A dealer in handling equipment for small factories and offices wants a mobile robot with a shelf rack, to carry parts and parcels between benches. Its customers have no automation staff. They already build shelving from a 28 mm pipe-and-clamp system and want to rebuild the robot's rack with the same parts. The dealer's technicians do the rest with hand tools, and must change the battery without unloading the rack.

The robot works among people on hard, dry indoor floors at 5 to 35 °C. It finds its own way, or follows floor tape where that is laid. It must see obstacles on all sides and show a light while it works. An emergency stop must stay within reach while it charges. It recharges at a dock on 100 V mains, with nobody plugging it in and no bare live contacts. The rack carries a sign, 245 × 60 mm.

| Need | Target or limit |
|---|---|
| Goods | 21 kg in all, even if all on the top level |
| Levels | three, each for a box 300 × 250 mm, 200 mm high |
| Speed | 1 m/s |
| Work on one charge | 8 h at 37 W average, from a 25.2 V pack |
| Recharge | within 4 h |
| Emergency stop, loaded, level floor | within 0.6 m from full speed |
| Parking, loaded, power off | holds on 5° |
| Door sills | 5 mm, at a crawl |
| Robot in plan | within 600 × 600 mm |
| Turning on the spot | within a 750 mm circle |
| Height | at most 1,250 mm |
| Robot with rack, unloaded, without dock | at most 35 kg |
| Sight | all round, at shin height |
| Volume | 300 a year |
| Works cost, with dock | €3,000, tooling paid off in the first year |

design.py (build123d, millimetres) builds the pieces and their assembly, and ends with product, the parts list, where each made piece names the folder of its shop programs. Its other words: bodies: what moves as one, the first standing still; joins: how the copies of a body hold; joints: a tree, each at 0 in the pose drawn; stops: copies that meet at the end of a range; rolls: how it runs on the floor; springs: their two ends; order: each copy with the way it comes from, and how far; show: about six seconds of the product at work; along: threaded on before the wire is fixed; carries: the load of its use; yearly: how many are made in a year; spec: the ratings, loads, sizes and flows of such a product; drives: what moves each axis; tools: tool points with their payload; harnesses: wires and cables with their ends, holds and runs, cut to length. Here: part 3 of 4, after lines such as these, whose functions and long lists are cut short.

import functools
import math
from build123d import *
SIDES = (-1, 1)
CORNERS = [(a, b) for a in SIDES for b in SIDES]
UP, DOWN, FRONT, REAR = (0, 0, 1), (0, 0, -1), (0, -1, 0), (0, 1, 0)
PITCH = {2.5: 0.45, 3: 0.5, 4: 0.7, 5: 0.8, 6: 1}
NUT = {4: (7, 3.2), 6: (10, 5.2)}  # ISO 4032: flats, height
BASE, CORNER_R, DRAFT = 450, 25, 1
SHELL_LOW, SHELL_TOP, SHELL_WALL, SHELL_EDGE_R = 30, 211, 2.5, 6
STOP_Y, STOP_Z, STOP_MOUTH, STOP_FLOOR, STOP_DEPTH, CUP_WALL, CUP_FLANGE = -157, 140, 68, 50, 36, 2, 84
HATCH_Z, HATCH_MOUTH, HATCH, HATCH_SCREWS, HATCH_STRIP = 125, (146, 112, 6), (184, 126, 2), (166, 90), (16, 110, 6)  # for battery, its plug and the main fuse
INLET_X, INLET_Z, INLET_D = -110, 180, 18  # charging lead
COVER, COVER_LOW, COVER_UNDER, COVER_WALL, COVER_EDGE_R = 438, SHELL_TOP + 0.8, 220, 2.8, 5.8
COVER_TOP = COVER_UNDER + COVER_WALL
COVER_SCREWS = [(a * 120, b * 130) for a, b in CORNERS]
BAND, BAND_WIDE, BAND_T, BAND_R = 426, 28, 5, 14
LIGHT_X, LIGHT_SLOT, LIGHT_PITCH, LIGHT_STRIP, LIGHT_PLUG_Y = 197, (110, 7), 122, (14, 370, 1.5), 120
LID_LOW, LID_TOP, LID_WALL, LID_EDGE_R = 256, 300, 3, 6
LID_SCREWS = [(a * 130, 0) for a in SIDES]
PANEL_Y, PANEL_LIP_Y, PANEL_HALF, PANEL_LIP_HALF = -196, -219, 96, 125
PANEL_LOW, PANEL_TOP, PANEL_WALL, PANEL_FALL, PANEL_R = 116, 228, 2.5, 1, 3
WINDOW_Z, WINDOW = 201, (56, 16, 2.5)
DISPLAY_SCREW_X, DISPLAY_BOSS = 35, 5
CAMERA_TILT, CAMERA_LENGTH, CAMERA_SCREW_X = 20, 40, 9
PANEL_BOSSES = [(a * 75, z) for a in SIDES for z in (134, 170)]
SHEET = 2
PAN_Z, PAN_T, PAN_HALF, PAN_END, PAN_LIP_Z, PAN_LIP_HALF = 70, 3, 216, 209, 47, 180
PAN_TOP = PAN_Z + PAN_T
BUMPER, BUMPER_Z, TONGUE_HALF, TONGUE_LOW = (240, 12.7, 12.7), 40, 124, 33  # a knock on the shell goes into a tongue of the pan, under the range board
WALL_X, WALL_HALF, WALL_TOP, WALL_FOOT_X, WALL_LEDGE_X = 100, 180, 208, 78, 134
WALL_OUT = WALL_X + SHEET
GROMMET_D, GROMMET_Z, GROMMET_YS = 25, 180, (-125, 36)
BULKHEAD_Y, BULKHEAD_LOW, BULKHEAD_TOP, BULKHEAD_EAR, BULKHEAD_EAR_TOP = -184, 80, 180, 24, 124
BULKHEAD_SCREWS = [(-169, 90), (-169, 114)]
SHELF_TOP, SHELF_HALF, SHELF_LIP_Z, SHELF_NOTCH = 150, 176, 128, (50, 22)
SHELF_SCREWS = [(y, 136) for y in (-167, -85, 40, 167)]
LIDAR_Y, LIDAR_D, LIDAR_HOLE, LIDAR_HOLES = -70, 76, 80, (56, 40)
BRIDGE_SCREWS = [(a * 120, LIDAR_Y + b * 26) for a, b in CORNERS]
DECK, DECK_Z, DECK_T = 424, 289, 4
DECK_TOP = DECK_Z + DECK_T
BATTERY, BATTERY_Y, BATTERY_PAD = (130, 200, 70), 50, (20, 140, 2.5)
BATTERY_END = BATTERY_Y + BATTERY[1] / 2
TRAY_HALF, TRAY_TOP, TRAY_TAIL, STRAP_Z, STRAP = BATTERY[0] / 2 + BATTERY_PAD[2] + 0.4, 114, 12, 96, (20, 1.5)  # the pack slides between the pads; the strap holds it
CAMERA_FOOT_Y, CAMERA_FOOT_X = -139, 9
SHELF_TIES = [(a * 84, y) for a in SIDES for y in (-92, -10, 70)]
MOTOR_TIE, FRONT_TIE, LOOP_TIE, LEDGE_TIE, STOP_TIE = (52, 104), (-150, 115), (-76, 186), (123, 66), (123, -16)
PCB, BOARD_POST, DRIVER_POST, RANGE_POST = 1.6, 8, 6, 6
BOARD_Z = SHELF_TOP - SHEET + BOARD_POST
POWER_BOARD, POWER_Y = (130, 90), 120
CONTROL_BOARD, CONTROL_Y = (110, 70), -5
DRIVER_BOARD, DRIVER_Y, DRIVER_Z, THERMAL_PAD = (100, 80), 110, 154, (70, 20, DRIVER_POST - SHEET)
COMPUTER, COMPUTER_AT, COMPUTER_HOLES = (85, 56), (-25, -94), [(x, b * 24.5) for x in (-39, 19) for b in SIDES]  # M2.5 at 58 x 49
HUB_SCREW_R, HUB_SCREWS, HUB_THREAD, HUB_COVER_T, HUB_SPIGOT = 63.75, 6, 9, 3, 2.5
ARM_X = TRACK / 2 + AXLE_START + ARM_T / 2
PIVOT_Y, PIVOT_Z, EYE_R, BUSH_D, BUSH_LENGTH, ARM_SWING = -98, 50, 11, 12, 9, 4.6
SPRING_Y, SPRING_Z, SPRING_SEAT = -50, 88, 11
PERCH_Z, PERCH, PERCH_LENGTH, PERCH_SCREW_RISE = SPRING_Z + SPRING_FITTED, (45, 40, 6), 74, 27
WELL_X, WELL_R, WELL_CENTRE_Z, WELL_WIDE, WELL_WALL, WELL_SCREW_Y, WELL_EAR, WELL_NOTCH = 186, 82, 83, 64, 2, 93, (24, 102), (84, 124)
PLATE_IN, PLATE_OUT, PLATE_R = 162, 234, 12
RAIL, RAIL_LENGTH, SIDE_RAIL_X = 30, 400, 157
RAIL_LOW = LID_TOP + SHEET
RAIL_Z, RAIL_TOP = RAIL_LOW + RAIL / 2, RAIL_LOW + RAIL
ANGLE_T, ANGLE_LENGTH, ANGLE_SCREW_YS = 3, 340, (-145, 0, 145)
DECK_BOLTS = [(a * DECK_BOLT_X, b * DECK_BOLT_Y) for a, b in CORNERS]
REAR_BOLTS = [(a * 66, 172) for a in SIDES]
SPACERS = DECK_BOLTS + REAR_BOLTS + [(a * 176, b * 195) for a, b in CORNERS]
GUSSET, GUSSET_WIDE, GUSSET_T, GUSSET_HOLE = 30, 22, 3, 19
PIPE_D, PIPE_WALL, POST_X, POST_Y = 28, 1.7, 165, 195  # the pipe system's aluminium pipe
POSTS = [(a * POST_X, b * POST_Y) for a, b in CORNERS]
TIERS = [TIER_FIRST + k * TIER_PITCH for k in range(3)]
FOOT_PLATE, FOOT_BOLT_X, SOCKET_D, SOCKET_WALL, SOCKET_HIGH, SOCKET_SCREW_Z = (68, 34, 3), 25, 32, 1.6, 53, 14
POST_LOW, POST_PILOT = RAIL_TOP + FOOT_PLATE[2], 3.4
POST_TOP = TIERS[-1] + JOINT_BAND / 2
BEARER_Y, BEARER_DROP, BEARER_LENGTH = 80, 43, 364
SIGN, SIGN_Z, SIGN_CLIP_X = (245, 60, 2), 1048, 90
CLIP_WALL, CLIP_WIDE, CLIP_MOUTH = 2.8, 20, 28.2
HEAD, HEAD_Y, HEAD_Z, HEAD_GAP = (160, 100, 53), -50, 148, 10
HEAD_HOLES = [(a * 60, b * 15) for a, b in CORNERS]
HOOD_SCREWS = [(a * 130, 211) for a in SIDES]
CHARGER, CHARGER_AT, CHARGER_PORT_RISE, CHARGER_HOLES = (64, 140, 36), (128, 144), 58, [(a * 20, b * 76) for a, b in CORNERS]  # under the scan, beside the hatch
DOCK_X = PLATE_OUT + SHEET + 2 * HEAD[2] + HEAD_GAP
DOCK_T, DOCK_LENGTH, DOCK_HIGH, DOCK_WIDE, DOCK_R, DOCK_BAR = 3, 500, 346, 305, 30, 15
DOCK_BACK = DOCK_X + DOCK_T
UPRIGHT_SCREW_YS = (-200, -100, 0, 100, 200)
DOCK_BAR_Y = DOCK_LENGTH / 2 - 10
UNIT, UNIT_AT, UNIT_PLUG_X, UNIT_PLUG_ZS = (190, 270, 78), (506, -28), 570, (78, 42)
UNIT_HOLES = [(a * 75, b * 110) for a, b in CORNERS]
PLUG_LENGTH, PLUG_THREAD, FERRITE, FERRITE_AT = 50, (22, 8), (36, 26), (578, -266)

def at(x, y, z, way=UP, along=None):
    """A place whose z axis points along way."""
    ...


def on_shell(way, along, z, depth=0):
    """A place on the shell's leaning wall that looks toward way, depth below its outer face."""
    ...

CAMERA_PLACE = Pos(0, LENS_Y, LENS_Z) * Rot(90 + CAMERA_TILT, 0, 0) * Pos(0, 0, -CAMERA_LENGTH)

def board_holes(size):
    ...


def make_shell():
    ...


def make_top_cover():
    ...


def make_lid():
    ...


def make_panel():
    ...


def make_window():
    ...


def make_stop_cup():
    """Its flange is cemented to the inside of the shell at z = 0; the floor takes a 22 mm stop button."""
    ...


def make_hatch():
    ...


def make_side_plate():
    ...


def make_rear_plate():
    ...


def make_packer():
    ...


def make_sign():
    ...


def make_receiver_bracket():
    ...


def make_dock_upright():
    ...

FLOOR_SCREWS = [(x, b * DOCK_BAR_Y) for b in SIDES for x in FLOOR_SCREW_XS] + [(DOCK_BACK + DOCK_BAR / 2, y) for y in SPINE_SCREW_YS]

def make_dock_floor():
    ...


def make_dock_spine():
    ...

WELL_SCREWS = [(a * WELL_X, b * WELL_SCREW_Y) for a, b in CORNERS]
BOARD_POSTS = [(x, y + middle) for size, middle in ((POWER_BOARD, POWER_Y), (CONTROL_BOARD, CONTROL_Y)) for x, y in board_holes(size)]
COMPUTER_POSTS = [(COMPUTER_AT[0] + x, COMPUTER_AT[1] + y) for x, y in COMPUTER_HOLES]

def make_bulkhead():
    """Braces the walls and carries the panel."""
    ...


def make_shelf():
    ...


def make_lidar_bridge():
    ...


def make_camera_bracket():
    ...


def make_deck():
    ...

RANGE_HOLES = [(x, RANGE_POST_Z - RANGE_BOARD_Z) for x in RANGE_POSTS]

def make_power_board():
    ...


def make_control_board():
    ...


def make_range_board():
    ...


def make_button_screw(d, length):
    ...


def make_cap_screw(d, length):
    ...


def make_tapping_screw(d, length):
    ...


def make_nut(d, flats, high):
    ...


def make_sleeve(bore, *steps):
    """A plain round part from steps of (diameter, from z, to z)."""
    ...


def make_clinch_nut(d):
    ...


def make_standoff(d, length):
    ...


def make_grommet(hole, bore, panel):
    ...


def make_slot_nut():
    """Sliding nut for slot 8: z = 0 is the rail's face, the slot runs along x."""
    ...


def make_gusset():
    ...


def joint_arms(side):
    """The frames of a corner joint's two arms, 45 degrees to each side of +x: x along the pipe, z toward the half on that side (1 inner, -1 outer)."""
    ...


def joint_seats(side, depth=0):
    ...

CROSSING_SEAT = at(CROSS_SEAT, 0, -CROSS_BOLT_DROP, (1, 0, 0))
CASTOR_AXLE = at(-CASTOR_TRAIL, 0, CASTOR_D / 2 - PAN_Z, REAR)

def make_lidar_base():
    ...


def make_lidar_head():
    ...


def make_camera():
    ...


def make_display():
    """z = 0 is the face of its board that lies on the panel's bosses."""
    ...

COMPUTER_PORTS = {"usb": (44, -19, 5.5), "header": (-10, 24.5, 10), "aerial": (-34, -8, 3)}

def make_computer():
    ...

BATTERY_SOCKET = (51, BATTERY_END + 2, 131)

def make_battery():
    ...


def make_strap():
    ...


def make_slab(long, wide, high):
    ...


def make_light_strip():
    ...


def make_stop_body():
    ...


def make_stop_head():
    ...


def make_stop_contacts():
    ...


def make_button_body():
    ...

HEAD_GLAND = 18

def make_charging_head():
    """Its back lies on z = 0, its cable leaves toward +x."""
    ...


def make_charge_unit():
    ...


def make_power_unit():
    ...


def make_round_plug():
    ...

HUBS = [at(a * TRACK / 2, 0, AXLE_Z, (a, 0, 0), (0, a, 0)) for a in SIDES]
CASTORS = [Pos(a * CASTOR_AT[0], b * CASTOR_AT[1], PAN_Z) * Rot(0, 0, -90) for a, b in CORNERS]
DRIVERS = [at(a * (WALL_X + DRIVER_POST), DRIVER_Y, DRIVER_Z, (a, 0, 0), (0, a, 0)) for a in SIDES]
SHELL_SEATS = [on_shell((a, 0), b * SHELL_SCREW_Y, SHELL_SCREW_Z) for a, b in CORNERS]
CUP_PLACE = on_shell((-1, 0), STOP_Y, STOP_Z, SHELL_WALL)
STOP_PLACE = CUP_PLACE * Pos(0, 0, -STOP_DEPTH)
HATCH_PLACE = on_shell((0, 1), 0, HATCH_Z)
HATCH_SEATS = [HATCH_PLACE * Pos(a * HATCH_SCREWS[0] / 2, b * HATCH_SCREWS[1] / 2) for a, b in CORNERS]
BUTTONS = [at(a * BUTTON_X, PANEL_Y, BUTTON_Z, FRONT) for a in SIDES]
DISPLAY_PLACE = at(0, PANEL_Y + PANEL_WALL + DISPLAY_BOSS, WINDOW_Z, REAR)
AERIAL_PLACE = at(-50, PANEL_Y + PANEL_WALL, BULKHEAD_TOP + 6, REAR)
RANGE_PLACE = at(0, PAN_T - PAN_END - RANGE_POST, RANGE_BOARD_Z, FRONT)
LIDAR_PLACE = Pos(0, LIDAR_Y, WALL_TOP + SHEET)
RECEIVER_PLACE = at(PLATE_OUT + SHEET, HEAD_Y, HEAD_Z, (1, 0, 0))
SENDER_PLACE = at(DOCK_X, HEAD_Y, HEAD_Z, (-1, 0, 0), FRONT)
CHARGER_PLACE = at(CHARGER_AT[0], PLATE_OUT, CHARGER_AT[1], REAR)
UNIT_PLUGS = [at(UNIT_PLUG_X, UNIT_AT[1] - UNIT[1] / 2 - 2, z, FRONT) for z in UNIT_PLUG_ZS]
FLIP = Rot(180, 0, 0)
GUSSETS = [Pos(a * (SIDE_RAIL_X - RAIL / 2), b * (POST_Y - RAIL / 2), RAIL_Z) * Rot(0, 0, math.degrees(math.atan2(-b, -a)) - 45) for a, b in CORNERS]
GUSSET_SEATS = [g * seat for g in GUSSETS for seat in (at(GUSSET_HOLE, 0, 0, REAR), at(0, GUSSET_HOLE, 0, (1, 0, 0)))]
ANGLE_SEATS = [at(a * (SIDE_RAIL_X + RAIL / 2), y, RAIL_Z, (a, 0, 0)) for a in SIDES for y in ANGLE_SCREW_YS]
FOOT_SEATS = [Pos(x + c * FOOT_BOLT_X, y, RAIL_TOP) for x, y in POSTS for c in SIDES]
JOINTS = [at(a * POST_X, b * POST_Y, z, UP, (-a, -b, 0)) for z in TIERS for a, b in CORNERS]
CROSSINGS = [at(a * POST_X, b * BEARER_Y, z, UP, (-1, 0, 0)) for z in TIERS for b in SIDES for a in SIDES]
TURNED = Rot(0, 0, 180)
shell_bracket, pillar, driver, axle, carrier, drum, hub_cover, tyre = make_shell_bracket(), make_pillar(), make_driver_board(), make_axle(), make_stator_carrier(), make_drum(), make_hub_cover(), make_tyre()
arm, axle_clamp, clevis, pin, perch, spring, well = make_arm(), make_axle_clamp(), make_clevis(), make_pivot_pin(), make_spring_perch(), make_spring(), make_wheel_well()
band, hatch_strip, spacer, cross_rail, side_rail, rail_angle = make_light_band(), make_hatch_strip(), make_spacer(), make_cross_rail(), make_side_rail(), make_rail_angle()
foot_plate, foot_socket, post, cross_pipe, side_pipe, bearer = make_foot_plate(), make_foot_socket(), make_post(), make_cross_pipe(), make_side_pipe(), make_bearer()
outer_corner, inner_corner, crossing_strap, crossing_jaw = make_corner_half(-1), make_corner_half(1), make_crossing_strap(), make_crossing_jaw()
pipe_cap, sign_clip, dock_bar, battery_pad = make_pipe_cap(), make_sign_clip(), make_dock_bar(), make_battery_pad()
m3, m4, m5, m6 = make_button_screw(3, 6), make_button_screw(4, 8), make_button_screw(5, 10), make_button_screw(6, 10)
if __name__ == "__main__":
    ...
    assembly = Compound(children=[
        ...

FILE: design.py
        *[at(a * WELL_X, 0, PAN_TOP, UP, (a, 0, 0)) * well for a in SIDES],  # Wheel well
        *[Pos(x, y, PAN_TOP + WELL_WALL + 0.5) * m4 for x, y in WELL_SCREWS],  # Well screw
        *[place * Pos(0, -12, SHEET - DRIVER_POST) * make_slab(*THERMAL_PAD) for place in DRIVERS],  # Thermal pad
        *[place * driver for place in DRIVERS],  # Driver board
        *[place * Pos(x, y, PCB) * m3 for place in DRIVERS for x, y in board_holes(DRIVER_BOARD)],  # Driver screw
        RANGE_PLACE * make_range_board(),  # Range board-1
        *[RANGE_PLACE * Pos(x, y, PCB) * m3 for x, y in RANGE_HOLES],  # Range screw
        at(0, -PAN_END, BUMPER_Z, FRONT) * make_slab(*BUMPER),  # Shell bumper-1
        Pos() * make_shelf(),  # Shelf-1
        *[at(a * (WALL_X - SHEET), y, z, (-a, 0, 0)) * make_clinch_nut(4) for a in SIDES for y, z in SHELF_SCREWS],  # Shelf nut
        *[at(a * WALL_OUT, y, z, (a, 0, 0)) * m4 for a in SIDES for y, z in SHELF_SCREWS],  # Shelf screw
        *[Pos(x, y, SHELF_TOP - SHEET) * make_standoff(3, BOARD_POST) for x, y in BOARD_POSTS],  # Board standoff
        Pos(0, POWER_Y, BOARD_Z) * make_power_board(),  # Power board-1
        Pos(0, CONTROL_Y, BOARD_Z) * make_control_board(),  # Control board-1
        *[Pos(x, y, BOARD_Z + PCB) * m3 for x, y in BOARD_POSTS],  # Board screw
        *[Pos(x, y, SHELF_TOP - SHEET) * make_standoff(2.5, BOARD_POST) for x, y in COMPUTER_POSTS],  # Computer standoff
        Pos(*COMPUTER_AT, BOARD_Z) * make_computer(),  # Computer-1
        *[Pos(x, y, BOARD_Z + PCB) * make_cap_screw(2.5, 8) for x, y in COMPUTER_POSTS],  # Computer screw
        Pos() * make_camera_bracket(),  # Camera bracket-1
        *[at(a * CAMERA_FOOT_X, CAMERA_FOOT_Y, SHELF_TOP - SHEET, DOWN) * make_clinch_nut(4) for a in SIDES],  # Camera foot nut
        *[Pos(a * CAMERA_FOOT_X, CAMERA_FOOT_Y, SHELF_TOP + SHEET) * m4 for a in SIDES],  # Camera foot screw
        CAMERA_PLACE * make_camera(),  # Camera-1
        *[CAMERA_PLACE * at(a * CAMERA_SCREW_X, 0, -SHEET, DOWN) * m3 for a in SIDES],  # Camera screw
        *[place * battery_pad for place in (at(0, BATTERY_Y, SHELF_TOP - SHEET, DOWN), *[at(a * TRAY_HALF, BATTERY_Y, STRAP_Z, (-a, 0, 0), UP) for a in SIDES])],  # Battery pad
        Pos() * make_battery(),  # Battery-1
        Pos(0, BATTERY_END + (TRAY_TAIL + STRAP[1]) / 2, STRAP_Z) * make_strap(),  # Battery strap-1
        Pos() * make_bulkhead(),  # Bulkhead-1
        *[at(a * (WALL_X - SHEET), y, z, (-a, 0, 0)) * make_clinch_nut(4) for a in SIDES for y, z in BULKHEAD_SCREWS],  # Bulkhead nut
        *[at(a * WALL_OUT, y, z, (a, 0, 0)) * m4 for a in SIDES for y, z in BULKHEAD_SCREWS],  # Bulkhead screw
        Pos() * make_panel(),  # Panel-1
        *[at(x, BULKHEAD_Y + SHEET, z, REAR) * make_tapping_screw(2.9, 9.5) for x, z in PANEL_BOSSES],  # Panel screw
        at(0, PANEL_Y, WINDOW_Z, REAR) * make_window(),  # Window-1
        DISPLAY_PLACE * make_display(),  # Display-1
        *[DISPLAY_PLACE * Pos(a * DISPLAY_SCREW_X, 0, PCB) * make_tapping_screw(2.2, 6) for a in SIDES],  # Display screw
        AERIAL_PLACE * make_slab(36, 8, 1),  # Aerial-1
        BUTTONS[0] * make_button_body(),  # Power switch-1
        BUTTONS[0] * make_sleeve(0, (14, -0.3, 2.5)),  # Power button-1
        BUTTONS[0] * FLIP * Pos(0, 0, PANEL_WALL) * make_nut(22, 25, 3),  # Power switch nut-1
        BUTTONS[1] * make_button_body(),  # Start switch-1
        BUTTONS[1] * make_sleeve(0, (14, -0.3, 2.5)),  # Start button-1
        BUTTONS[1] * FLIP * Pos(0, 0, PANEL_WALL) * make_nut(22, 25, 3),  # Start switch nut-1
        Pos() * make_lidar_bridge(),  # Lidar bridge-1
        *[Pos(x, y, WALL_TOP + SHEET) * m4 for x, y in BRIDGE_SCREWS],  # Bridge screw
        LIDAR_PLACE * make_lidar_base(),  # Lidar base-1
        LIDAR_PLACE * make_lidar_head(),  # Lidar head-1
        *[LIDAR_PLACE * p * at(0, 0, -SHEET, DOWN) * m3 for p in GridLocations(*LIDAR_HOLES, 2, 2)],  # Lidar screw
        Pos() * make_shell(),  # Shell-1
        *[seat * m4 for seat in SHELL_SEATS],  # Shell screw
        CUP_PLACE * make_stop_cup(),  # Stop cup-1
        STOP_PLACE * make_stop_body(),  # Stop switch-1
        STOP_PLACE * make_stop_head(),  # Stop button-1
        STOP_PLACE * make_sleeve(22, (29, -CUP_WALL - 6, -CUP_WALL)),  # Stop switch ring-1
        STOP_PLACE * make_stop_contacts(),  # Stop contacts-1
        on_shell((0, 1), INLET_X, INLET_Z) * make_grommet(INLET_D, 14, SHELL_WALL),  # Inlet grommet-1
        *[HATCH_PLACE * Pos(a * HATCH_SCREWS[0] / 2, 0, -SHELL_WALL) * hatch_strip for a in SIDES],  # Hatch strip
        *[seat * Pos(0, 0, -SHELL_WALL) * make_sleeve(4, (5, -5, 0)) for seat in HATCH_SEATS],  # Hatch insert
        HATCH_PLACE * make_hatch(),  # Hatch-1
        *[seat * Pos(0, 0, HATCH[2]) * make_button_screw(4, 10) for seat in HATCH_SEATS],  # Hatch screw
        Pos() * make_top_cover(),  # Top cover-1
        *[Pos(x, y, COVER_TOP) * m4 for x, y in COVER_SCREWS],  # Cover screw
        *[at(0, 0, COVER_TOP + BAND_T / 2, (0, 0, a), (a, 0, 0)) * band for a in SIDES],  # Light band
        *[Pos(a * LIGHT_X, 0, COVER_UNDER) * make_light_strip() for a in SIDES],  # Light strip
        Pos(0, 0, DECK_Z) * make_deck(),  # Deck-1
        *[at(x, y, DECK_Z, DOWN) * make_clinch_nut(6) for x, y in DECK_BOLTS + REAR_BOLTS],  # Deck nut
        *[Pos(x, y, DECK_Z) * make_standoff(4, LID_TOP - LID_WALL - DECK_Z) for x, y in LID_SCREWS],  # Lid standoff
        *[Pos(x, y, DECK_TOP) * spacer for x, y in SPACERS],  # Spacer
        Pos() * make_lid(),  # Lid-1
        *[Pos(x, y, LID_TOP) * m4 for x, y in LID_SCREWS],  # Lid screw
        Pos() * make_packer(),  # Packer-1
        Pos() * make_side_plate(),  # Side plate-1
        *[at(PLATE_OUT - SHEET, y, z, (-1, 0, 0)) * make_clinch_nut(5) for y, z in HOOD_SCREWS],  # Side plate nut
        Pos() * make_receiver_bracket(),  # Receiver bracket-1
        *[at(PLATE_OUT + SHEET, y, z, (1, 0, 0)) * make_button_screw(5, 8) for y, z in HOOD_SCREWS],  # Side plate screw
        RECEIVER_PLACE * make_charging_head(),  # Receiving head-1
        *[RECEIVER_PLACE * at(x, y, -SHEET, DOWN) * m5 for x, y in HEAD_HOLES],  # Receiver screw
        Pos() * make_rear_plate(),  # Rear plate-1
        *[Pos(x, y, RAIL_LOW) * make_button_screw(6, 20) for x, y in REAR_BOLTS],  # Rear plate screw
        *[CHARGER_PLACE * at(x, y, -SHEET, DOWN) * make_clinch_nut(4) for x, y in CHARGER_HOLES],  # Charge unit nut
        CHARGER_PLACE * make_charge_unit(),  # Charge unit-1
        *[CHARGER_PLACE * Pos(x, y, SHEET) * m4 for x, y in CHARGER_HOLES],  # Charge unit screw
        *[at(0, b * POST_Y, RAIL_Z, (1, 0, 0)) * cross_rail for b in SIDES],  # Cross rail
        *[at(a * SIDE_RAIL_X, 0, RAIL_Z, REAR) * side_rail for a in SIDES],  # Side rail

        *[place * make_gusset() for place in GUSSETS],  # Gusset
        *[seat * make_slot_nut() for seat in GUSSET_SEATS],  # Gusset nut
        *[seat * Pos(0, 0, GUSSET_T) * m6 for seat in GUSSET_SEATS],  # Gusset screw
        *[at(a * (SIDE_RAIL_X + RAIL / 2), 0, RAIL_LOW, UP, (a, 0, 0)) * rail_angle for a in SIDES],  # Rail angle
        *[seat * make_slot_nut() for seat in ANGLE_SEATS],  # Angle nut
        *[seat * Pos(0, 0, ANGLE_T) * m6 for seat in ANGLE_SEATS],  # Angle screw
        *[Pos(x, y, RAIL_LOW + ANGLE_T) * make_cap_screw(6, 20) for x, y in DECK_BOLTS],  # Deck screw
        *[Pos(x, y, RAIL_TOP) * foot_plate for x, y in POSTS],  # Foot plate
        *[Pos(x, y, POST_LOW) * foot_socket for x, y in POSTS],  # Foot socket
        *[seat * make_slot_nut() for seat in FOOT_SEATS],  # Foot nut
        *[seat * Pos(0, 0, FOOT_PLATE[2]) * m6 for seat in FOOT_SEATS],  # Foot screw
        *[Pos(x, y, POST_LOW) * post for x, y in POSTS],  # Post
        *[at(x - SOCKET_D / 2, y, POST_LOW + SOCKET_SCREW_Z, (-1, 0, 0)) * make_tapping_screw(4.2, 9.5) for x, y in POSTS],  # Post screw
        *[at(0, b * POST_Y, z, (1, 0, 0)) * cross_pipe for z in TIERS for b in SIDES],  # Cross pipe
        *[at(a * POST_X, 0, z, REAR) * side_pipe for z in TIERS for a in SIDES],  # Side pipe
        *[joint * outer_corner for joint in JOINTS],  # Outer corner
        *[joint * inner_corner for joint in JOINTS],  # Inner corner
        *[joint * seat * make_button_screw(6, 30) for joint in JOINTS for seat in joint_seats(-1)],  # Corner screw
        *[joint * seat * make_nut(6, *NUT[6]) for joint in JOINTS for seat in joint_seats(1)],  # Corner nut
        *[at(0, b * BEARER_Y, z - BEARER_DROP, (1, 0, 0)) * bearer for z in TIERS for b in SIDES],  # Bearer
        *[place * turn * crossing_strap for place in CROSSINGS for turn in (Pos(), TURNED)],  # Crossing strap
        *[place * turn * crossing_jaw for place in CROSSINGS for turn in (Pos(), TURNED)],  # Crossing jaw
        *[place * CROSSING_SEAT * make_button_screw(6, 35) for place in CROSSINGS],  # Crossing screw
        *[place * TURNED * CROSSING_SEAT * make_nut(6, *NUT[6]) for place in CROSSINGS],  # Crossing nut
        *[Pos(x, y, POST_TOP) * pipe_cap for x, y in POSTS],  # Pipe cap
        *[at(a * BEARER_LENGTH / 2, b * BEARER_Y, z - BEARER_DROP, (a, 0, 0)) * pipe_cap for z in TIERS for b in SIDES for a in SIDES],  # Pipe cap
        at(0, -BEARER_Y - PIPE_D / 2 - CLIP_WALL - 1, SIGN_Z, FRONT) * make_sign(),  # Sign-1
        *[at(a * SIGN_CLIP_X, -BEARER_Y, TIERS[-1] - BEARER_DROP, (1, 0, 0), DOWN) * sign_clip for a in SIDES],  # Sign clip
        at(DOCK_X, 0, 0, (1, 0, 0)) * make_dock_upright(),  # Dock upright-1
        Pos(0, 0, DOCK_BAR) * make_dock_floor(),  # Dock floor-1
        Pos(DOCK_BACK + DOCK_BAR / 2, 0, DOCK_BAR / 2) * make_dock_spine(),  # Dock spine-1
        *[Pos(0, b * DOCK_BAR_Y, DOCK_BAR / 2) * dock_bar for b in SIDES],  # Dock bar
        *[Pos(x, y, DOCK_BAR + DOCK_T) * make_button_screw(5, 12) for x, y in FLOOR_SCREWS],  # Dock floor screw
        *[at(DOCK_X, y, DOCK_BAR / 2, (-1, 0, 0)) * make_button_screw(5, 12) for y in UPRIGHT_SCREW_YS],  # Dock upright screw
        SENDER_PLACE * make_charging_head(),  # Sending head-1
        *[SENDER_PLACE * at(x, y, -DOCK_T, DOWN) * m5 for x, y in HEAD_HOLES],  # Sender screw
        Pos(*UNIT_AT, DOCK_BAR + DOCK_T) * make_power_unit(),  # Power unit-1
        *[at(UNIT_AT[0] + x, UNIT_AT[1] + y, DOCK_BAR, DOWN) * m5 for x, y in UNIT_HOLES],  # Power unit screw
        *[place * make_round_plug() for place in UNIT_PLUGS],  # Round plug
        at(*FERRITE_AT, FERRITE[0] / 2, FRONT) * make_sleeve(5, (FERRITE[0], -FERRITE[1] / 2, FERRITE[1] / 2)),  # Ferrite-1
    ])


# ---------------------------------------------------------------- product

def some(name, *numbers):
    return [f"{name}-{k}" for k in numbers]


def every(name, count, part=0):
    """The copies of a piece, count at a time: part 0 is the first lot."""
    return some(name, *range(part * count + 1, (part + 1) * count + 1))


def spot(place, x=0, y=0, z=0):
    return [round(v, 2) for v in (place * Pos(x, y, z)).position]


def made(names, material, finish, **more):
    return {name: {"folder": name.lower().replace(" ", "_"), "material": material, "finish": finish, **more} for name in ([names] if isinstance(names, str) else names)}


def bought(name, what, material, finish, grams, **more):
    return {name: {"bought": what, "material": material, "finish": finish, "grams": grams, **more}}


def standard(what, *names):
    return {name: {"bought": what, **({"finish": "zinc steel"} if name in BRIGHT else {})} for name in names}


def thread(d, places, start, end, male=False, pitch=None):
    return [{"male": male, "d": d, "pitch": pitch or PITCH[d], "from": [x, y, start], "to": [x, y, end]} for x, y in places]


def put(copies, way=UP, travel=40):
    return {"put": [copies] if isinstance(copies, str) else copies, "from": list(way), "travel": travel}


def group(name, first, *steps):
    return {"group": name, "steps": [{"put": [first] if isinstance(first, str) else first}, *steps]}


def joined(copies, to, how):
    return [[copy, to, how] for copy in copies]


def way_of(place, sign=1):
    return [round(sign * v, 5) for v in place.z_axis.direction]


SHEET_ALLOY, BAR_ALLOY, PROFILE_ALLOY = "aluminium 5052-H32", "aluminium 6061-T6", "aluminium 6063-T6"
WHITE, BLACK, SILVER = "#f2f2f0 plastic", "#101214 plastic", "aluminium"
BRIGHT = ("Corner screw", "Corner nut", "Crossing screw", "Crossing nut", "Foot screw", "Angle screw", "Gusset screw", "Rear plate screw", "Shell screw", "Dock floor screw", "Dock upright screw")
CASTOR = "low swivel castor on a 60 x 60 plate, 70 high, rubber wheel 50 x 20, 40 kg"
MOTOR = "frameless outer-rotor brushless motor 120 x 16, 24 V 80 W, 2.5 N m at 4.2 A, 6 N m peak, Hall sensors"  # 0.6 N m/A and 1.1 ohm: 10 A at its peak
BRAKE = "slim spring-applied brake 71 x 16 with a 22 mm hexagon disc, 2 N m, 24 V 7 W to release, 1 W held, with leads"  # the pair holds the loaded robot on 6 degrees; a hand can still push it
ENCODER = "magnetic encoder ring 45 x 38 and reader, 5 V, open collector, 8192 steps"
LIDAR = "2D lidar scanner 76 x 41, 360 degrees, 12 m, with its motor, 5 V 2 W"
STOP = "emergency stop button 22 mm, 40 mm head, twist release, 2 NC"
POWER_SWITCH, START_SWITCH = "metal-rimmed latching push switch, 22 mm, 5 A", "metal-rimmed momentary push switch, 22 mm, 5 A"
HANDS = ("left", "right")
TRIP = 700

pieces = {
    **made(("Pan", "Left wall", "Right wall", "Bulkhead", "Shelf", "Lidar bridge", "Battery tray", "Camera bracket", "Shell bracket", "Deck", "Packer", "Side plate",
            "Rear plate", "Receiver bracket", "Dock upright", "Dock floor"), SHEET_ALLOY, SILVER),
    **made(("Stator carrier", "Drum", "Hub cover", "Arm", "Axle clamp", "Clevis", "Spacer", "Dock spine", "Dock bar"), BAR_ALLOY, SILVER),
    **made(("Spring perch", "Cross rail", "Side rail", "Rail angle", "Post", "Cross pipe", "Side pipe", "Bearer"), PROFILE_ALLOY, SILVER),
    **made(("Shell", "Lid", "Stop cup", "Hatch", "Hatch strip"), "ABS", WHITE),
    **made(("Power board", "Control board", "Driver board", "Range board"), "FR4", "green plastic"),
    **made("Top cover", "ABS", BLACK), **made("Wheel well", "ABS", BLACK), **made("Panel", "PC-ABS", BLACK),
    **made("Window", "acrylic", "#26324e clear"), **made("Light band", "acrylic", "#0b7a3a plastic"), **made("Sign", "acrylic", "#26262a plastic"),
    **made("Sign clip", "PETG", BLACK), **made("Battery pad", "felt", "dark grey felt"),
    **made("Tyre", "rubber NR", "black rubber"), **made("Spring", "spring steel", "steel"),
    **made("Axle", "steel C45", "blackened steel"), **made("Pivot pin", "stainless steel 303", "stainless steel"), **made("Pillar", "free-cutting steel 11SMnPb30", "blackened steel"),
    **made("Foot plate", "mild steel S235", "black paint"), **made("Foot socket", "mild steel S235", "black paint"),
    **standard("CLINCH M4", "Bracket nut", "Well nut", "Shell nut", "Bridge nut", "Shelf nut", "Camera foot nut", "Bulkhead nut", "Charge unit nut"),
    **standard("CLINCH M5", "Wall nut", "Perch nut", "Clevis nut", "Side plate nut"),
    **standard("CLINCH M6", "Castor nut", "Buffer nut", "Deck nut"),
    **standard("STANDOFF M2.5x8", "Computer standoff"), **standard("STANDOFF M3x6", "Driver standoff", "Range standoff"), **standard("STANDOFF M3x8", "Board standoff"),
    **standard("STANDOFF M4x8", "Lid standoff"), **standard("STANDOFF M4x14", "Cover standoff"),
    **standard("STUD M4x10", "Tray stud"), **standard("INSERT M4x5", "Hatch insert"), **standard("DIN6799 8", "Pivot clip"),
    **standard("ISO4032 M4", "Tray nut"), **standard("ISO4032 M6", "Corner nut", "Crossing nut"), **standard("ISO2338 4x10", "Clevis dowel"),
    **standard("ISO7380 M3x6", "Driver screw", "Range screw", "Board screw", "Camera screw", "Lidar screw"), **standard("ISO7380 M3x10", "Hub screw"),
    **standard("ISO7380 M4x8", "Bracket screw", "Well screw", "Shelf screw", "Camera foot screw", "Bulkhead screw", "Bridge screw", "Shell screw", "Cover screw", "Lid screw", "Charge unit screw"),
    **standard("ISO7380 M4x10", "Hatch screw"), **standard("ISO7380 M5x8", "Side plate screw"),
    **standard("ISO7380 M5x10", "Wall screw", "Perch screw", "Receiver screw", "Sender screw", "Power unit screw"),
    **standard("ISO7380 M5x12", "Dock floor screw", "Dock upright screw"),
    **standard("ISO7380 M6x10", "Castor screw", "Gusset screw", "Angle screw", "Foot screw"), **standard("ISO7380 M6x12", "Pillar screw"),
    **standard("ISO7380 M6x20", "Rear plate screw"), **standard("ISO7380 M6x30", "Corner screw"), **standard("ISO7380 M6x35", "Crossing screw"),
    **standard("ISO4762 M2.5x8", "Reader screw", "Computer screw"), **standard("ISO4762 M3x16", "Brake screw"), **standard("ISO4762 M5x16", "Clamp screw"), **standard("ISO4762 M5x40", "Clevis screw"),
    **standard("ISO4762 M6x8", "Guide screw"), **standard("ISO4762 M6x20", "Deck screw"),
    **standard("TAPPING 2.2x6", "Display screw"), **standard("TAPPING 2.9x9.5", "Panel screw"), **standard("TAPPING 4.2x9.5", "Post screw"),
    **standard("BEARING 6002", "Bearing inner ring", "Bearing outer ring"),
    **{k: v for name in ("Gusset nut", "Angle nut", "Foot nut")
       for k, v in bought(name, "sliding T-nut 16 x 16, M6, for slot 8", "mild steel", "zinc steel", 8, threads=thread(6, [(0, 0)], -0.5, -6.3)).items()},
    **bought("Gusset", "die-cast corner bracket 30 x 30 x 22 for profile 30", "aluminium", SILVER, 15),
    **bought("Outer corner", "pressed-steel corner clamp for 28 mm pipe, outer half", "mild steel", "nickel", 116),
    **bought("Inner corner", "pressed-steel corner clamp for 28 mm pipe, inner half", "mild steel", "nickel", 85),
    **bought("Crossing strap", "pressed-steel cross clamp for 28 mm pipe, strap", "mild steel", "nickel", 21),
    **bought("Crossing jaw", "pressed-steel cross clamp for 28 mm pipe, jaw", "mild steel", "nickel", 27),
    **bought("Pipe cap", "ribbed end cap for 28 x 1.7 pipe", "LDPE", "#c9cacc plastic", 3),
    **bought("Castor plate", CASTOR, "zinc steel", "zinc steel", 86), **bought("Castor fork", CASTOR, "zinc steel", "zinc steel", 93), **bought("Castor wheel", CASTOR, "rubber", "dark grey rubber", 33),
    **bought("Motor stator", MOTOR, "laminated silicon steel", "copper", 720), **bought("Motor rotor", MOTOR, "steel ring with neodymium magnets", "nickel", 320),
    **bought("Brake", BRAKE, "steel", "zinc steel", 320), **bought("Brake disc", BRAKE, "steel with friction linings", "blackened steel", 20),
    **bought("Wave washer", "wave spring washer 15 x 20 x 0.25, for 15 mm shaft, 35 N", "spring steel", "steel", 0.3, flexible=True),
    **bought("Encoder reader", ENCODER, "PBT", BLACK, 4), **bought("Encoder ring", ENCODER, "steel", "blackened steel", 12),
    **bought("Pivot bush", "flanged plain bush 10 x 12 x 9, flange 18, plastic", "filled pa6 with solid lubricant", "dark grey plastic", 0.7),
    **bought("Buffer", "rubber buffer with stud 20 x 10, M6 x 10", "rubber", "black rubber", 9, threads=thread(6, [(0, 0)], 0, -10, True)),
    **bought("Wall grommet", "rubber grommet for a 25 mm hole, 25 x 19, 2 mm panel", "rubber", "black rubber", 3),
    **bought("Inlet grommet", "rubber grommet for an 18 mm hole, 18 x 14, 2.5 mm panel", "rubber", "black rubber", 2),
    **bought("Lead bush", "rubber strain-relief bush for a 9 mm hole and a 4.5 mm cable", "rubber", "black rubber", 0.6),
    **bought("Shell bumper", "self-adhesive rubber bumper strip 240 x 12.7 x 12.7", "rubber", "black rubber", 45),
    **bought("Thermal pad", "form-in-place thermal gap filler 70 x 20 x 4, 3 W/mK", "silicone", "blue rubber", 15),  # it cures after the board is screwed down, and so does not bend it
    **bought("Battery", "lithium-ion battery pack 25.2 V 16 Ah with protection board, thermistor, 20 A fuse and pull handle, XT60", "ABS", "#24364e plastic", 2850),
    **bought("Battery strap", "hook-and-loop strap 20 x 350", "webbing", "black fabric", 8, flexible=True),
    **bought("Computer", "single-board computer 85 x 56 with WLAN and heat sink, 5 V 7 W", "FR4", "green plastic", 62),
    **bought("Aerial", "self-adhesive WLAN antenna 36 x 8 with U.FL lead", "PET", BLACK, 1),
    **bought("Camera", "USB camera module 30 x 26, 120 degree lens, 5 V 1 W", "ABS", "#15201c plastic", 28, threads=thread(3, [(a * CAMERA_SCREW_X, 0) for a in SIDES], 0, 6)),
    **bought("Display", "OLED display module 2.08 inch, I2C, 3.3 V 0.2 W", "FR4", "#2b3d68 plastic", 12),
    **bought("Lidar base", LIDAR, "ABS", BLACK, 120, threads=thread(3, [(a * LIDAR_HOLES[0] / 2, b * LIDAR_HOLES[1] / 2) for a, b in CORNERS], 0, 6)),
    **bought("Lidar head", LIDAR, "ABS", BLACK, 70),
    **bought("Light strip", "self-adhesive green LED strip 370 x 14, 12 V 1.5 W, JST PH socket", "FR4", "white plastic", 14),
    **bought("Stop switch", STOP, "pa6", "white plastic", 14, threads=thread(22, [(0, 0)], -13, -0.5, True, 1.5)), **bought("Stop button", STOP, "pa6", "#b3261e plastic", 14),
    **bought("Stop switch ring", STOP, "pa6", "grey plastic", 4, threads=thread(22, [(0, 0)], -CUP_WALL - 6, -CUP_WALL, False, 1.5)), **bought("Stop contacts", STOP, "pa6", "grey plastic", 28),
    **{k: v for name, what in (("Power", POWER_SWITCH), ("Start", START_SWITCH)) for k, v in {
        **bought(f"{name} switch", what, "stainless steel 304", "stainless steel", 29, threads=thread(22, [(0, 0)], 0, -16, True, 1)),
        **bought(f"{name} button", what, "stainless steel 304", "steel", 3),
        **bought(f"{name} switch nut", what, "nickel brass", "nickel", 5, threads=thread(22, [(0, 0)], 0, 3, False, 1))}.items()},
    **bought("Receiving head", "wireless charging receiving head 160 x 100 x 53, 180 W, with lead", "PPS", "#1c2228 plastic", 650, threads=thread(5, HEAD_HOLES, 0, 10)),
    **bought("Sending head", "wireless charging sending head 160 x 100 x 53, 180 W, with leads", "PPS", "#1c2228 plastic", 650, threads=thread(5, HEAD_HOLES, 0, 10)),
    **bought("Charge unit", "wireless charging rectifier and battery charger, 29.4 V 6 A", "aluminium", "black paint", 350),
    **bought("Power unit", "wireless charging power unit, 100 V 240 W, fused and earthed, with mains cord", "steel", "#2c2e32 paint", 2600, threads=thread(5, UNIT_HOLES, 0, 10) + [
        {"male": True, "d": PLUG_THREAD[0], "pitch": 1, **{end: [UNIT_PLUG_X - UNIT_AT[0], -UNIT[1] / 2 - 2 - out, z - DOCK_BAR - DOCK_T] for end, out in (("from", 0), ("to", PLUG_THREAD[1]))}} for z in UNIT_PLUG_ZS]),
    **bought("Round plug", "circular metal cable plug 25 mm with coupling ring", "zinc", "chrome", 45, threads=thread(PLUG_THREAD[0], [(0, 0)], 0, PLUG_THREAD[1] + 1, False, 1)),
    **bought("Ferrite", "clip-on ferrite core 36 x 26 for 5 mm cable", "ferrite", "#d9d6c8 plastic", 70),
}

DOCK = ["Dock upright-1", "Dock floor-1", "Dock spine-1", *every("Dock bar", 2), *every("Dock floor screw", len(FLOOR_SCREWS)), *every("Dock upright screw", len(UPRIGHT_SCREW_YS)),
        "Sending head-1", *every("Sender screw", 4), "Power unit-1", *every("Power unit screw", 4), *every("Round plug", 2), "Ferrite-1"]
bodies = {"frame": ["Pan-1"], "dock": DOCK, "lidar head": ["Lidar head-1"], "stop button": ["Stop button-1"], "power button": ["Power button-1"], "start button": ["Start button-1"]}
joints, stops, springs = [], [], []
# Metric screws go in with medium thread locker; those that touch ABS, which it cracks, go in dry and have a nylon patch.
# The rack's clamp bolts take 10 N m, the axle clamps' screws 2 N m.
joins = [
    *joined(every("Castor nut", 16) + every("Clevis nut", 8) + every("Buffer nut", 2) + every("Bracket nut", 8) + every("Well nut", 4) + every("Range standoff", 4), "Pan-1", "press"),
    *joined(every("Tray stud", 4), "Battery tray-1", "press"), *joined(some("Battery pad", 2, 3), "Battery tray-1", "glue"),
    *joined(every("Shelf nut", 8) + every("Board standoff", 8) + every("Computer standoff", 4) + every("Camera foot nut", 2), "Shelf-1", "press"), ["Battery pad-1", "Shelf-1", "glue"],
    *joined(every("Bulkhead nut", 4), "Bulkhead-1", "press"), *joined(["Window-1", "Aerial-1"], "Panel-1", "glue"), ["Shell bumper-1", "Pan-1", "glue"],
    *joined(["Stop cup-1", *every("Hatch strip", 2)], "Shell-1", "glue"),
    *joined(every("Light band", 2) + every("Light strip", 2), "Top cover-1", "glue"),
    *joined(every("Deck nut", 6) + every("Lid standoff", 2), "Deck-1", "press"),
    *joined(every("Side plate nut", 2), "Side plate-1", "press"), *joined(every("Charge unit nut", 4), "Rear plate-1", "press"),
    *joined(every("Sign clip", 2), "Sign-1", "glue"), *joined(every("Sign clip", 2), "Bearer-5", "glue"),
]
for k, (a, hand) in enumerate(zip(SIDES, HANDS)):
    n = k + 1
    bodies[f"{hand} arm"] = [f"{name}-{n}" for name in ("Arm", "Axle", "Lead bush", "Axle clamp", "Stator carrier", "Motor stator", "Encoder reader", "Wave washer", "Brake", "Guide screw")] + every("Brake screw", 3, k) + [
        copy for name in ("Pivot bush", "Clamp screw", "Reader screw", "Bearing inner ring") for copy in every(name, 2, k)]
    bodies[f"{hand} wheel"] = [f"{name}-{n}" for name in ("Drum", "Motor rotor", "Tyre", "Hub cover", "Encoder ring", "Brake disc")] + every("Bearing outer ring", 2, k) + every("Hub screw", HUB_SCREWS, k)
    joints += [{"name": f"{hand} suspension", "type": "hinge", "on": "frame", "moves": f"{hand} arm", "at": [a * ARM_X, PIVOT_Y, PIVOT_Z], "axis": [1, 0, 0], "range": [-ARM_SWING, ARM_SWING]},
               {"name": f"{hand} wheel", "type": "hinge", "on": f"{hand} arm", "moves": f"{hand} wheel", "at": spot(HUBS[k]), "axis": [1, 0, 0]}]
    stops += [{"joint": f"{hand} suspension", "at": c * ARM_SWING, "between": [f"Arm-{n}", f"Buffer-{n + 1 + c}"]} for c in SIDES]
    springs += [{"copy": f"Spring-{n}", "from": ["frame", [a * ARM_X, SPRING_Y, PERCH_Z]], "to": [f"{hand} arm", [a * ARM_X, SPRING_Y, SPRING_Z]]}]
    joins += [*joined([f"Stator carrier-{n}", f"Lead bush-{n}"], f"Axle-{n}", "press"), [f"Motor stator-{n}", f"Stator carrier-{n}", "glue"], *joined(every("Clevis dowel", 2, k), f"Clevis-{n}", "press"),
              [f"Bearing outer ring-{2 * n - 1}", f"Hub cover-{n}", "press"], [f"Bearing outer ring-{2 * n}", f"Drum-{n}", "press"],
              [f"Motor rotor-{n}", f"Drum-{n}", "glue"], [f"Tyre-{n}", f"Drum-{n}", "overmould"], [f"Encoder ring-{n}", f"Hub cover-{n}", "glue"], *joined(every("Pivot bush", 2, k), f"Arm-{n}", "press"),
              *joined(every("Wall nut", 4, k) + every("Perch nut", 2, k) + every("Driver standoff", 4, k) + every("Cover standoff", 2, k) + every("Bridge nut", 2, k), f"{hand.title()} wall-1", "press"),
              [f"Thermal pad-{n}", f"{hand.title()} wall-1", "glue"], *joined(every("Hatch insert", 2, k), f"Hatch strip-{n}", "press")]
for n, castor in enumerate(CASTORS, 1):
    bodies |= {f"castor fork {n}": [f"Castor fork-{n}"], f"castor wheel {n}": [f"Castor wheel-{n}"]}
    joints += [{"name": f"castor swivel {n}", "type": "hinge", "on": "frame", "moves": f"castor fork {n}", "at": spot(castor), "axis": [0, 0, 1]},
               {"name": f"castor wheel {n}", "type": "hinge", "on": f"castor fork {n}", "moves": f"castor wheel {n}", "at": spot(castor * CASTOR_AXLE), "axis": [1, 0, 0]}]
    joins += [[f"Shell nut-{n}", f"Shell bracket-{n}", "press"], [f"Foot socket-{n}", f"Foot plate-{n}", "weld"], [f"Pipe cap-{n}", f"Post-{n}", "press"]]
joints += [{"name": "lidar", "type": "hinge", "on": "frame", "moves": "lidar head", "at": spot(LIDAR_PLACE, z=25), "axis": [0, 0, 1]},
           {"name": "undock", "type": "slide", "on": "frame", "moves": "dock", "at": spot(SENDER_PLACE), "axis": list(REAR), "range": [0, TRIP], "loose": True},
           {"name": "stop", "type": "slide", "on": "frame", "moves": "stop button", "at": spot(STOP_PLACE, z=39), "axis": way_of(STOP_PLACE, -1), "range": [0, 5]},
           *[{"name": name, "type": "slide", "on": "frame", "moves": f"{name} button", "at": spot(place), "axis": list(REAR), "range": [0, 3]} for name, place in zip(("power", "start"), BUTTONS)]]
for t in range(len(TIERS)):
    for k in range(4):
        joins += [[f"{half} corner-{4 * t + k + 1}", pipe, "clamp"] for half in ("Outer", "Inner") for pipe in (f"Post-{k + 1}", f"Cross pipe-{2 * t + k % 2 + 1}", f"Side pipe-{2 * t + k // 2 + 1}")]
        straps, jaws = every("Crossing strap", 2, 4 * t + k), every("Crossing jaw", 2, 4 * t + k)
        joins += [*joined(straps, f"Side pipe-{2 * t + k % 2 + 1}", "clamp"), *joined(jaws, f"Bearer-{2 * t + k // 2 + 1}", "clamp")]
        joins += [[f"Pipe cap-{4 * t + k + 5}", f"Bearer-{2 * t + k // 2 + 1}", "press"]]


def wall_steps(k, a, hand):
    out, into = (a, 0, 0), (-a, 0, 0)
    return [group(f"{hand} wall", f"{hand.title()} wall-1", put(every("Wall nut", 4, k)), put(every("Perch nut", 2, k) + every("Driver standoff", 4, k), into), put(every("Wall grommet", 2, k), out),
                  put(every("Cover standoff", 2, k) + every("Bridge nut", 2, k), DOWN), put(every("Pillar", 2, k)), put(every("Pillar screw", 2, k), DOWN),
                  put(f"Thermal pad-{k + 1}", out), put(f"Driver board-{k + 1}", out), put(every("Driver screw", 4, k), out)),
            put(f"@{hand} wall"), put(every("Wall screw", 4, k), DOWN)]


def drive_steps(k, a, hand):
    n, out, into = k + 1, (a, 0, 0), (-a, 0, 0)
    inboard, outboard = ([f"Bearing {ring} ring-{i}" for ring in ("inner", "outer")] for i in (2 * n - 1, 2 * n))
    return [group(f"{hand} drum", f"Drum-{n}", {"put": [f"Tyre-{n}"], "in_place": "poured"}, put(outboard, into, 60), put(f"Motor rotor-{n}", into, 60)),
            group(f"{hand} hub cover", f"Hub cover-{n}", put(inboard, out), put(f"Encoder ring-{n}", out)),
            group(f"{hand} motor", f"Axle-{n}", put(f"Stator carrier-{n}", out), put(f"Motor stator-{n}", into, 100), put(f"Encoder reader-{n}", into, 80), put(every("Reader screw", 2, k), into, 80),
                  put(f"Lead bush-{n}", into), put(f"Wave washer-{n}", out), put(f"@{hand} drum", out, 60), put(f"@{hand} hub cover", into, 70), put(every("Hub screw", HUB_SCREWS, k), into, 60)),
            group(f"{hand} drive", f"Arm-{n}", put(f"Pivot bush-{2 * n - 1}", (-1, 0, 0)), put(f"Pivot bush-{2 * n}", (1, 0, 0)), put(f"Guide screw-{n}"), put(f"Clevis-{n}", FRONT), put(every("Clevis dowel", 2, k)),
                  put(f"Pivot pin-{n}", out, 60), put(every("Pivot clip", 2, k)), put([f"Brake-{n}", f"Brake disc-{n}"], out), put(every("Brake screw", 3, k), out),
                  put(f"@{hand} motor", out, 60), put(f"Axle clamp-{n}", DOWN, 80), put(every("Clamp screw", 2, k), DOWN, 90)),
            put(f"Buffer-{n}"), {"put": [f"@{hand} drive"], "path": [[0, 0, -6], [130 * a, 0, 0]]}, put(every("Clevis screw", 4, k), DOWN, 80),
            {"put": [f"Spring-{n}"], "path": [[0, 0, 55], [110 * a, 0, 0]]}, group(f"{hand} perch", f"Spring perch-{n}", put([f"Guide screw-{n + 2}", f"Buffer-{n + 2}"], DOWN)),
            {"put": [f"@{hand} perch"], "path": [[0, 0, 30], [130 * a, 0, 0]]}, put(every("Perch screw", 2, k), out),
            put(f"Wheel well-{n}", UP, 150), put(every("Well screw", 2, k))]


def rail_steps():
    """The nuts slide in from the rails' ends."""
    steps = [group("cross rail 1", "Cross rail-1", put(["Gusset nut-1", *some("Foot nut", 1, 2)], (-1, 0, 0), 100), put(["Gusset nut-6", *some("Foot nut", 5, 6)], (1, 0, 0), 100)),
             group("cross rail 2", "Cross rail-2", put(["Gusset nut-4", *some("Foot nut", 3, 4)], (-1, 0, 0), 100), put(["Gusset nut-7", *some("Foot nut", 7, 8)], (1, 0, 0), 100)),
             group("side rail 1", "Side rail-1", put(["Gusset nut-2", *some("Angle nut", 1, 2)], FRONT, 200), put(["Gusset nut-3", "Angle nut-3"], REAR, 60)),
             group("side rail 2", "Side rail-2", put(["Gusset nut-5", *some("Angle nut", 4, 5)], FRONT, 200), put(["Gusset nut-8", "Angle nut-6"], REAR, 60))]
    return [*steps, group("rails", "@side rail 1", put("@cross rail 1", FRONT), put("@side rail 2", REAR), put("@cross rail 2", REAR), put(every("Gusset", 4)),
                          *[put(f"Gusset screw-{n}", way_of(seat)) for n, seat in enumerate(GUSSET_SEATS, 1)], *both_sides("Rail angle", 1), *both_sides("Angle screw", 3))]


def tier_steps(t):
    steps = [put(f"Inner corner-{4 * t + k + 1}", (-a, -b, 0), 60) for k, (a, b) in enumerate(CORNERS)]
    for k, c in enumerate(SIDES):
        steps += [put(f"Cross pipe-{2 * t + k + 1}", (0, c, 0), 60), put(f"Side pipe-{2 * t + k + 1}", (c, 0, 0), 60)]
    for k, (a, b) in enumerate(CORNERS, 4 * t):
        steps += [put(f"Outer corner-{k + 1}", (a, b, 0), 90), *[put(f"Corner screw-{n}", way_of(JOINTS[k] * side), 60) for n, side in enumerate(joint_arms(-1), 2 * k + 1)]]
        steps += [put(f"Corner nut-{n}", way_of(JOINTS[k] * side), 10) for n, side in enumerate(joint_arms(1), 2 * k + 1)]
    for n in (2 * t + 1, 2 * t + 2):
        straps, jaws = every("Crossing strap", 4, n - 1), every("Crossing jaw", 4, n - 1)
        steps += [group(f"bearer {n}", f"Bearer-{n}", put(jaws[::2], FRONT), put(jaws[1::2], REAR)), put(straps[::2], (-1, 0, 0)),
                  {"put": [f"@bearer {n}"], "path": [[8, 0, 0], [0, 0, -30]]}, put(straps[1::2], (1, 0, 0))]
    return [*steps, put(every("Crossing screw", 4, t), (-1, 0, 0), 50), put(every("Crossing nut", 4, t), (1, 0, 0), 20),
            put(some("Pipe cap", 4 * t + 5, 4 * t + 7), (-1, 0, 0)), put(some("Pipe cap", 4 * t + 6, 4 * t + 8), (1, 0, 0))]


def both_sides(name, count, sign=1):
    return [put(every(name, count, k), (sign * a, 0, 0), 25) for k, a in enumerate(SIDES)]


order = [
    {"put": ["Pan-1"]}, put(every("Castor nut", 16) + every("Clevis nut", 8) + every("Bracket nut", 8)), put(every("Buffer nut", 2) + every("Well nut", 4), DOWN), put(every("Range standoff", 4), REAR),
    *[step for n, seat in enumerate(SHELL_SEATS, 1) for step in (group(f"shell bracket {n}", f"Shell bracket-{n}", put(f"Shell nut-{n}", way_of(seat, -1))), put(f"@shell bracket {n}", DOWN))],
    put(every("Bracket screw", 8), DOWN),
    *[put([f"Castor {part}-{n}" for part in ("plate", "fork", "wheel")], DOWN) for n in range(1, 5)], put(every("Castor screw", 16), DOWN, 80),
    group("tray", "Battery tray-1", put(every("Tray stud", 4), UP, 60), put("Battery pad-2", (1, 0, 0)), put("Battery pad-3", (-1, 0, 0))), put("@tray"), put(every("Tray nut", 4), DOWN),
    *[step for k in range(2) for step in wall_steps(k, SIDES[k], HANDS[k])],
    group("camera", "Camera bracket-1", put("Camera-1", way_of(CAMERA_PLACE)), put(every("Camera screw", 2), way_of(CAMERA_PLACE, -1))),
    group("shelf", "Shelf-1", *both_sides("Shelf nut", 4, -1), put(every("Board standoff", 8) + every("Computer standoff", 4) + every("Camera foot nut", 2) + ["Battery pad-1"], DOWN),
          put("@camera"), put(every("Camera foot screw", 2)), put(["Power board-1", "Control board-1", "Computer-1"]), put(every("Board screw", 8) + every("Computer screw", 4))),
    put("@shelf", FRONT, BASE), *both_sides("Shelf screw", 4),
    *[step for k in range(2) for step in drive_steps(k, SIDES[k], HANDS[k])],
    group("bulkhead", "Bulkhead-1", *both_sides("Bulkhead nut", 2, -1)),
    group("panel", "Panel-1", put("Window-1", FRONT), put(["Display-1", "Aerial-1"], REAR), put(every("Display screw", 2), REAR),
          *[put([f"{name} switch-1", f"{name} button-1"], FRONT, 70) for name in ("Power", "Start")], put(["Power switch nut-1", "Start switch nut-1"], REAR, 50),
          put("@bulkhead", REAR), put(every("Panel screw", 4), REAR)),
    put("@panel", FRONT, 80), *both_sides("Bulkhead screw", 2),
    put("Range board-1", FRONT), put(every("Range screw", 4) + ["Shell bumper-1"], FRONT),
    put("Battery-1", REAR, 280), {"put": ["Battery strap-1"], "in_place": "threaded"},
    *[group(f"hatch strip {k + 1}", f"Hatch strip-{k + 1}", put(every("Hatch insert", 2, k), way_of(HATCH_PLACE))) for k in range(2)],
    group("shell", "Shell-1", put("@hatch strip 1", FRONT), put("@hatch strip 2", FRONT), put("Stop cup-1", (1, 0, 0)), put("Inlet grommet-1", way_of(HATCH_PLACE)),
          put(["Stop switch-1", "Stop button-1"], way_of(STOP_PLACE), 70), put("Stop switch ring-1", way_of(STOP_PLACE, -1)), put("Stop contacts-1", way_of(STOP_PLACE, -1))),
    put("@shell", UP, 280), *[put(every("Shell screw", 2, k), way_of(SHELL_SEATS[2 * k])) for k in range(2)],
    put("Hatch-1", REAR), put(every("Hatch screw", 4), way_of(HATCH_PLACE)),
    group("lidar", "Lidar bridge-1", put(["Lidar base-1", "Lidar head-1"]), put(every("Lidar screw", 4), DOWN)), put("@lidar", UP, 110), put(every("Bridge screw", 4)),
    group("top cover", "Top cover-1", put(every("Light band", 2)), put(every("Light strip", 2), DOWN)), put("@top cover", UP, 100), put(every("Cover screw", 4)),
    group("deck", "Deck-1", put(every("Deck nut", 6) + every("Lid standoff", 2), DOWN)), put("@deck"), put(every("Pillar screw", 4, 1)),
    put(every("Spacer", len(SPACERS))), put("Lid-1", UP, 60), put(every("Lid screw", 2)),
    group("side plate", "Side plate-1", put(every("Side plate nut", 2), (-1, 0, 0))), put("@side plate", UP, 150),
    group("rear plate", "Rear plate-1", put(every("Charge unit nut", 4), FRONT)), put("@rear plate", UP, 260), put(every("Rear plate screw", 2)), put("Packer-1"),
    *rail_steps(), put("@rails"), put(every("Deck screw", 4), UP, 60),
    put("Charge unit-1", REAR), put(every("Charge unit screw", 4), REAR, 50),
    group("receiver", "Receiver bracket-1", put("Receiving head-1", (1, 0, 0), 70), put(every("Receiver screw", 4), (-1, 0, 0))), put("@receiver", (1, 0, 0)), put(every("Side plate screw", 2), (1, 0, 0), 70),
    *[step for n in range(1, 5) for step in (group(f"foot {n}", f"Foot plate-{n}", put(f"Foot socket-{n}"), put(f"Post-{n}", UP, 70), put(f"Post screw-{n}", (-1, 0, 0))), put(f"@foot {n}"))],
    put(every("Foot screw", 8), UP, 70),
    *[step for t in range(len(TIERS)) for step in tier_steps(t)], put(every("Pipe cap", 4)),
    group("sign", "Sign-1", put(every("Sign clip", 2), REAR)), {"put": ["@sign"], "path": [[0, -40, 0], [0, 0, 130]]},
    group("dock upright", "Dock upright-1", put("Sending head-1", (-1, 0, 0)), put(every("Sender screw", 4), (1, 0, 0))),
    group("dock", "Dock floor-1", put("Dock spine-1", DOWN), put(every("Dock bar", 2), DOWN), put(every("Dock floor screw", len(FLOOR_SCREWS))), put("Power unit-1"), put(every("Power unit screw", 4), DOWN),
          put("@dock upright", (-1, 0, 0)), put(every("Dock upright screw", len(UPRIGHT_SCREW_YS)), (-1, 0, 0)), put(every("Round plug", 2), FRONT, 100)),
    put("@dock", (1, 0, 0), 100), put("Ferrite-1", FRONT),  # the round plugs come on the head's leads, and the ferrite's two halves clip round one
]

# ---------------------------------------------------------------- wiring
# Supply: the 25.2 V pack feeds the power board (15 A fuse, switch); from there 4.2 A to each driver (7 A fuse) and 5 V 5 A to control board, computer and lidar (1.5 A fuse).
# Drivers: one board for each hub motor (4.2 A, 10 A peak), on a CAN bus from the control board; each also switches its brake (24 V 0.3 A) and feeds the 12 V light strip of its side.
# Stop: one closed contact feeds the relay's coil and both brakes (1 A fuse), the other holds a transistor on that lies in series with the relay. Either cuts the drives, and the brakes fall in.
# Charging: mains, power unit, sending head, 10 mm of air, receiving head, charge unit, power board.


def socket(board, ref, **more):
    return {"board": board, "ref": ref, **more}


def end(on, by, place, **more):
    """An end at place: it comes out along z, its pins stand along x."""
    return {"on": on, "by": by, "at": spot(place), "out": way_of(place), "row": way_of(place * Rot(0, 90, 0)), **more}


def tie(on, x, y, z, along=REAR):
    return {"tie": on, "at": [x, y, z], "along": list(along)}


def shelf_tie(k):
    return tie("Shelf-1", *SHELF_TIES[k], SHELF_TOP + 2.5)


def pin_for_pin(a, b, size, *cores, first=1):
    """Cores of (net, colour, amps) from pin first of end a to pin 1 of end b, and onward."""
    return [[net, f"{a}.{first + k}", f"{b}.{1 + k}", f"{size} {colour}", amps] for k, (net, colour, amps) in enumerate(cores)]


def lead(name, after, a, b, via, cover=None, **content):
    """A harness of one run."""
    return {"name": name, "after": after, "ends": {"a": a, "b": b}, "runs": [{"via": ["a", *via, "b"], **({"cover": cover} if cover else {})}], **content}


def computer_port(name, way, dx=0):
    return Pos(*COMPUTER_AT, BOARD_Z) * Pos(dx, 0, 0) * at(*COMPUTER_PORTS[name], way)


def charger_port(a):
    return CHARGER_PLACE * at(a * (CHARGER[0] / 2 + 3), -CHARGER_PORT_RISE, CHARGER[2] / 2, (a, 0, 0))


POWER, CONTROL, SIGNAL = "Power board-1", "Control board-1", 0.01
GLAND = at(HEAD[0] / 2 + HEAD_GLAND, 0, HEAD[2] / 2, (1, 0, 0))
TABS = at(0, 0, -31, DOWN)
FRONT_GROMMET_Y, REAR_GROMMET_Y = GROMMET_YS
STOP_PLUG, STOP_CORES = [-178, -62, 192], (("LOOP", "red", 0.65), ("RELEASE", "brown", 0.65), ("GUARD", "yellow", SIGNAL), ("GND", "black", SIGNAL))

harnesses = [
    lead("Battery lead", "Battery strap-1", socket(POWER, "J1"), end("Battery-1", "XT60", at(*BATTERY_SOCKET, REAR, (-1, 0, 0))), [170, [38, 172, 201], [47, 194, 180], [51, 192, 142]],
         wires=pin_for_pin("a", "b", "AWG14 silicone", ("GND", "black", 10), ("BAT", "red", 10))),
    lead("Board link", "Board screw-8", socket(POWER, "J7"), socket(CONTROL, "J1"), [90, [0, 54, 192]],
         wires=pin_for_pin("a", "b", "AWG22", *[("+5V", "red", 1.5)] * 2, *[("GND", "black", 1.5)] * 2, ("RUN", "green", SIGNAL), ("STOP", "yellow", SIGNAL), ("VSENSE", "white", SIGNAL), ("STAGE", "blue", SIGNAL))),
    lead("Computer lead", "Board screw-8", socket(CONTROL, "J4"), end("Computer-1", "Dupont 2x5", computer_port("header", UP, -19)), [65, [-45, -50, 192]],  # pins 1 to 10 of the 40-pin header
         wires=[[net, f"a.{k}", f"b.{pin}", f"AWG22 {colour}", amps] for k, (net, pin, colour, amps) in enumerate(
             (("+5V", 2, "red", 1), ("+5V", 4, "red", 1), ("GND", 6, "black", 1), ("HOST_TX", 8, "white", SIGNAL), ("HOST_RX", 10, "green", SIGNAL), ("GND", 9, "black", 1)), 1)]),
    lead("Camera lead", "Board screw-8", end("Computer-1", "USB-A", computer_port("usb", (1, 0, 0))), end("Camera-1", "micro USB", CAMERA_PLACE * at(17, 0, 8, (1, 0, 0))), [105, [74, -141, 160]],
         cables=[{"kind": "USB cable", "d": 3.2, "from": "a", "to": "b", "amps": 0.2}]),
    lead("Aerial lead", "@panel", end("Computer-1", "U.FL", computer_port("aerial", UP), exit=list(FRONT)), end("Aerial-1", "lead", AERIAL_PLACE * Pos(0, 0, 1)), [100, [-55, -145, 172]],
         cables=[{"kind": "coax", "d": 1.13, "from": "a", "to": "b"}]),
    lead("Lidar lead", "@panel", socket(CONTROL, "J5"), end("Lidar base-1", "JST PH 5", LIDAR_PLACE * at(20, 0, -2, DOWN, FRONT)), [120, [18, -38, 185], [44, -50, 180], [34, -70, 182]],
         wires=pin_for_pin("a", "b", "AWG26", ("LIDAR_5V", "red", 0.4), ("GND", "black", 0.4), ("LIDAR_TX", "yellow", SIGNAL), ("LIDAR_RX", "green", SIGNAL), ("LIDAR_PWM", "blue", SIGNAL))),

    {"name": "Switch harness", "after": "@panel",
     "ends": {"on": socket(POWER, "J5"), "loop": socket(POWER, "J6"), "button": end("Power switch-1", "spade 2.8", BUTTONS[0] * TABS, pitch=11),
              "stop": {"by": "JST SM 4", "at": STOP_PLUG, "out": list(REAR), "row": [1, 0, 0], "mates": "Stop lead.plug", "after": "@shell"}},
     "holds": {"t1": shelf_tie(1), "t2": shelf_tie(0), "t3": tie("Left wall-1", -WALL_OUT - 1.8, *LOOP_TIE), "t4": tie("Left wall-1", -STOP_TIE[0], STOP_TIE[1], WALL_TOP - SHEET - 1.8)},
     "runs": [["on", 125, [-52, 66, 182], [-70, 40, 164], "t1"], ["loop", 135, [-40, 66, 186], [-66, 36, 166], "t1"], ["t1", 85, "t2"], ["t2", 95, [-74, -118, 174], [-62, -134, 202], "button"],
              ["t2", 120, [-84, -114, 166], [-WALL_X, FRONT_GROMMET_Y, GROMMET_Z], [-113, -108, 185], "t3", 68, "t4", 140, [-132, 12, 198], [-160, 18, 194], [-178, -20, 192], "stop"]],
     "wires": [*pin_for_pin("on", "button", "AWG24", ("SWITCH", "orange", SIGNAL), ("GND", "black", SIGNAL)), *pin_for_pin("loop", "stop", "AWG24", *STOP_CORES)]},
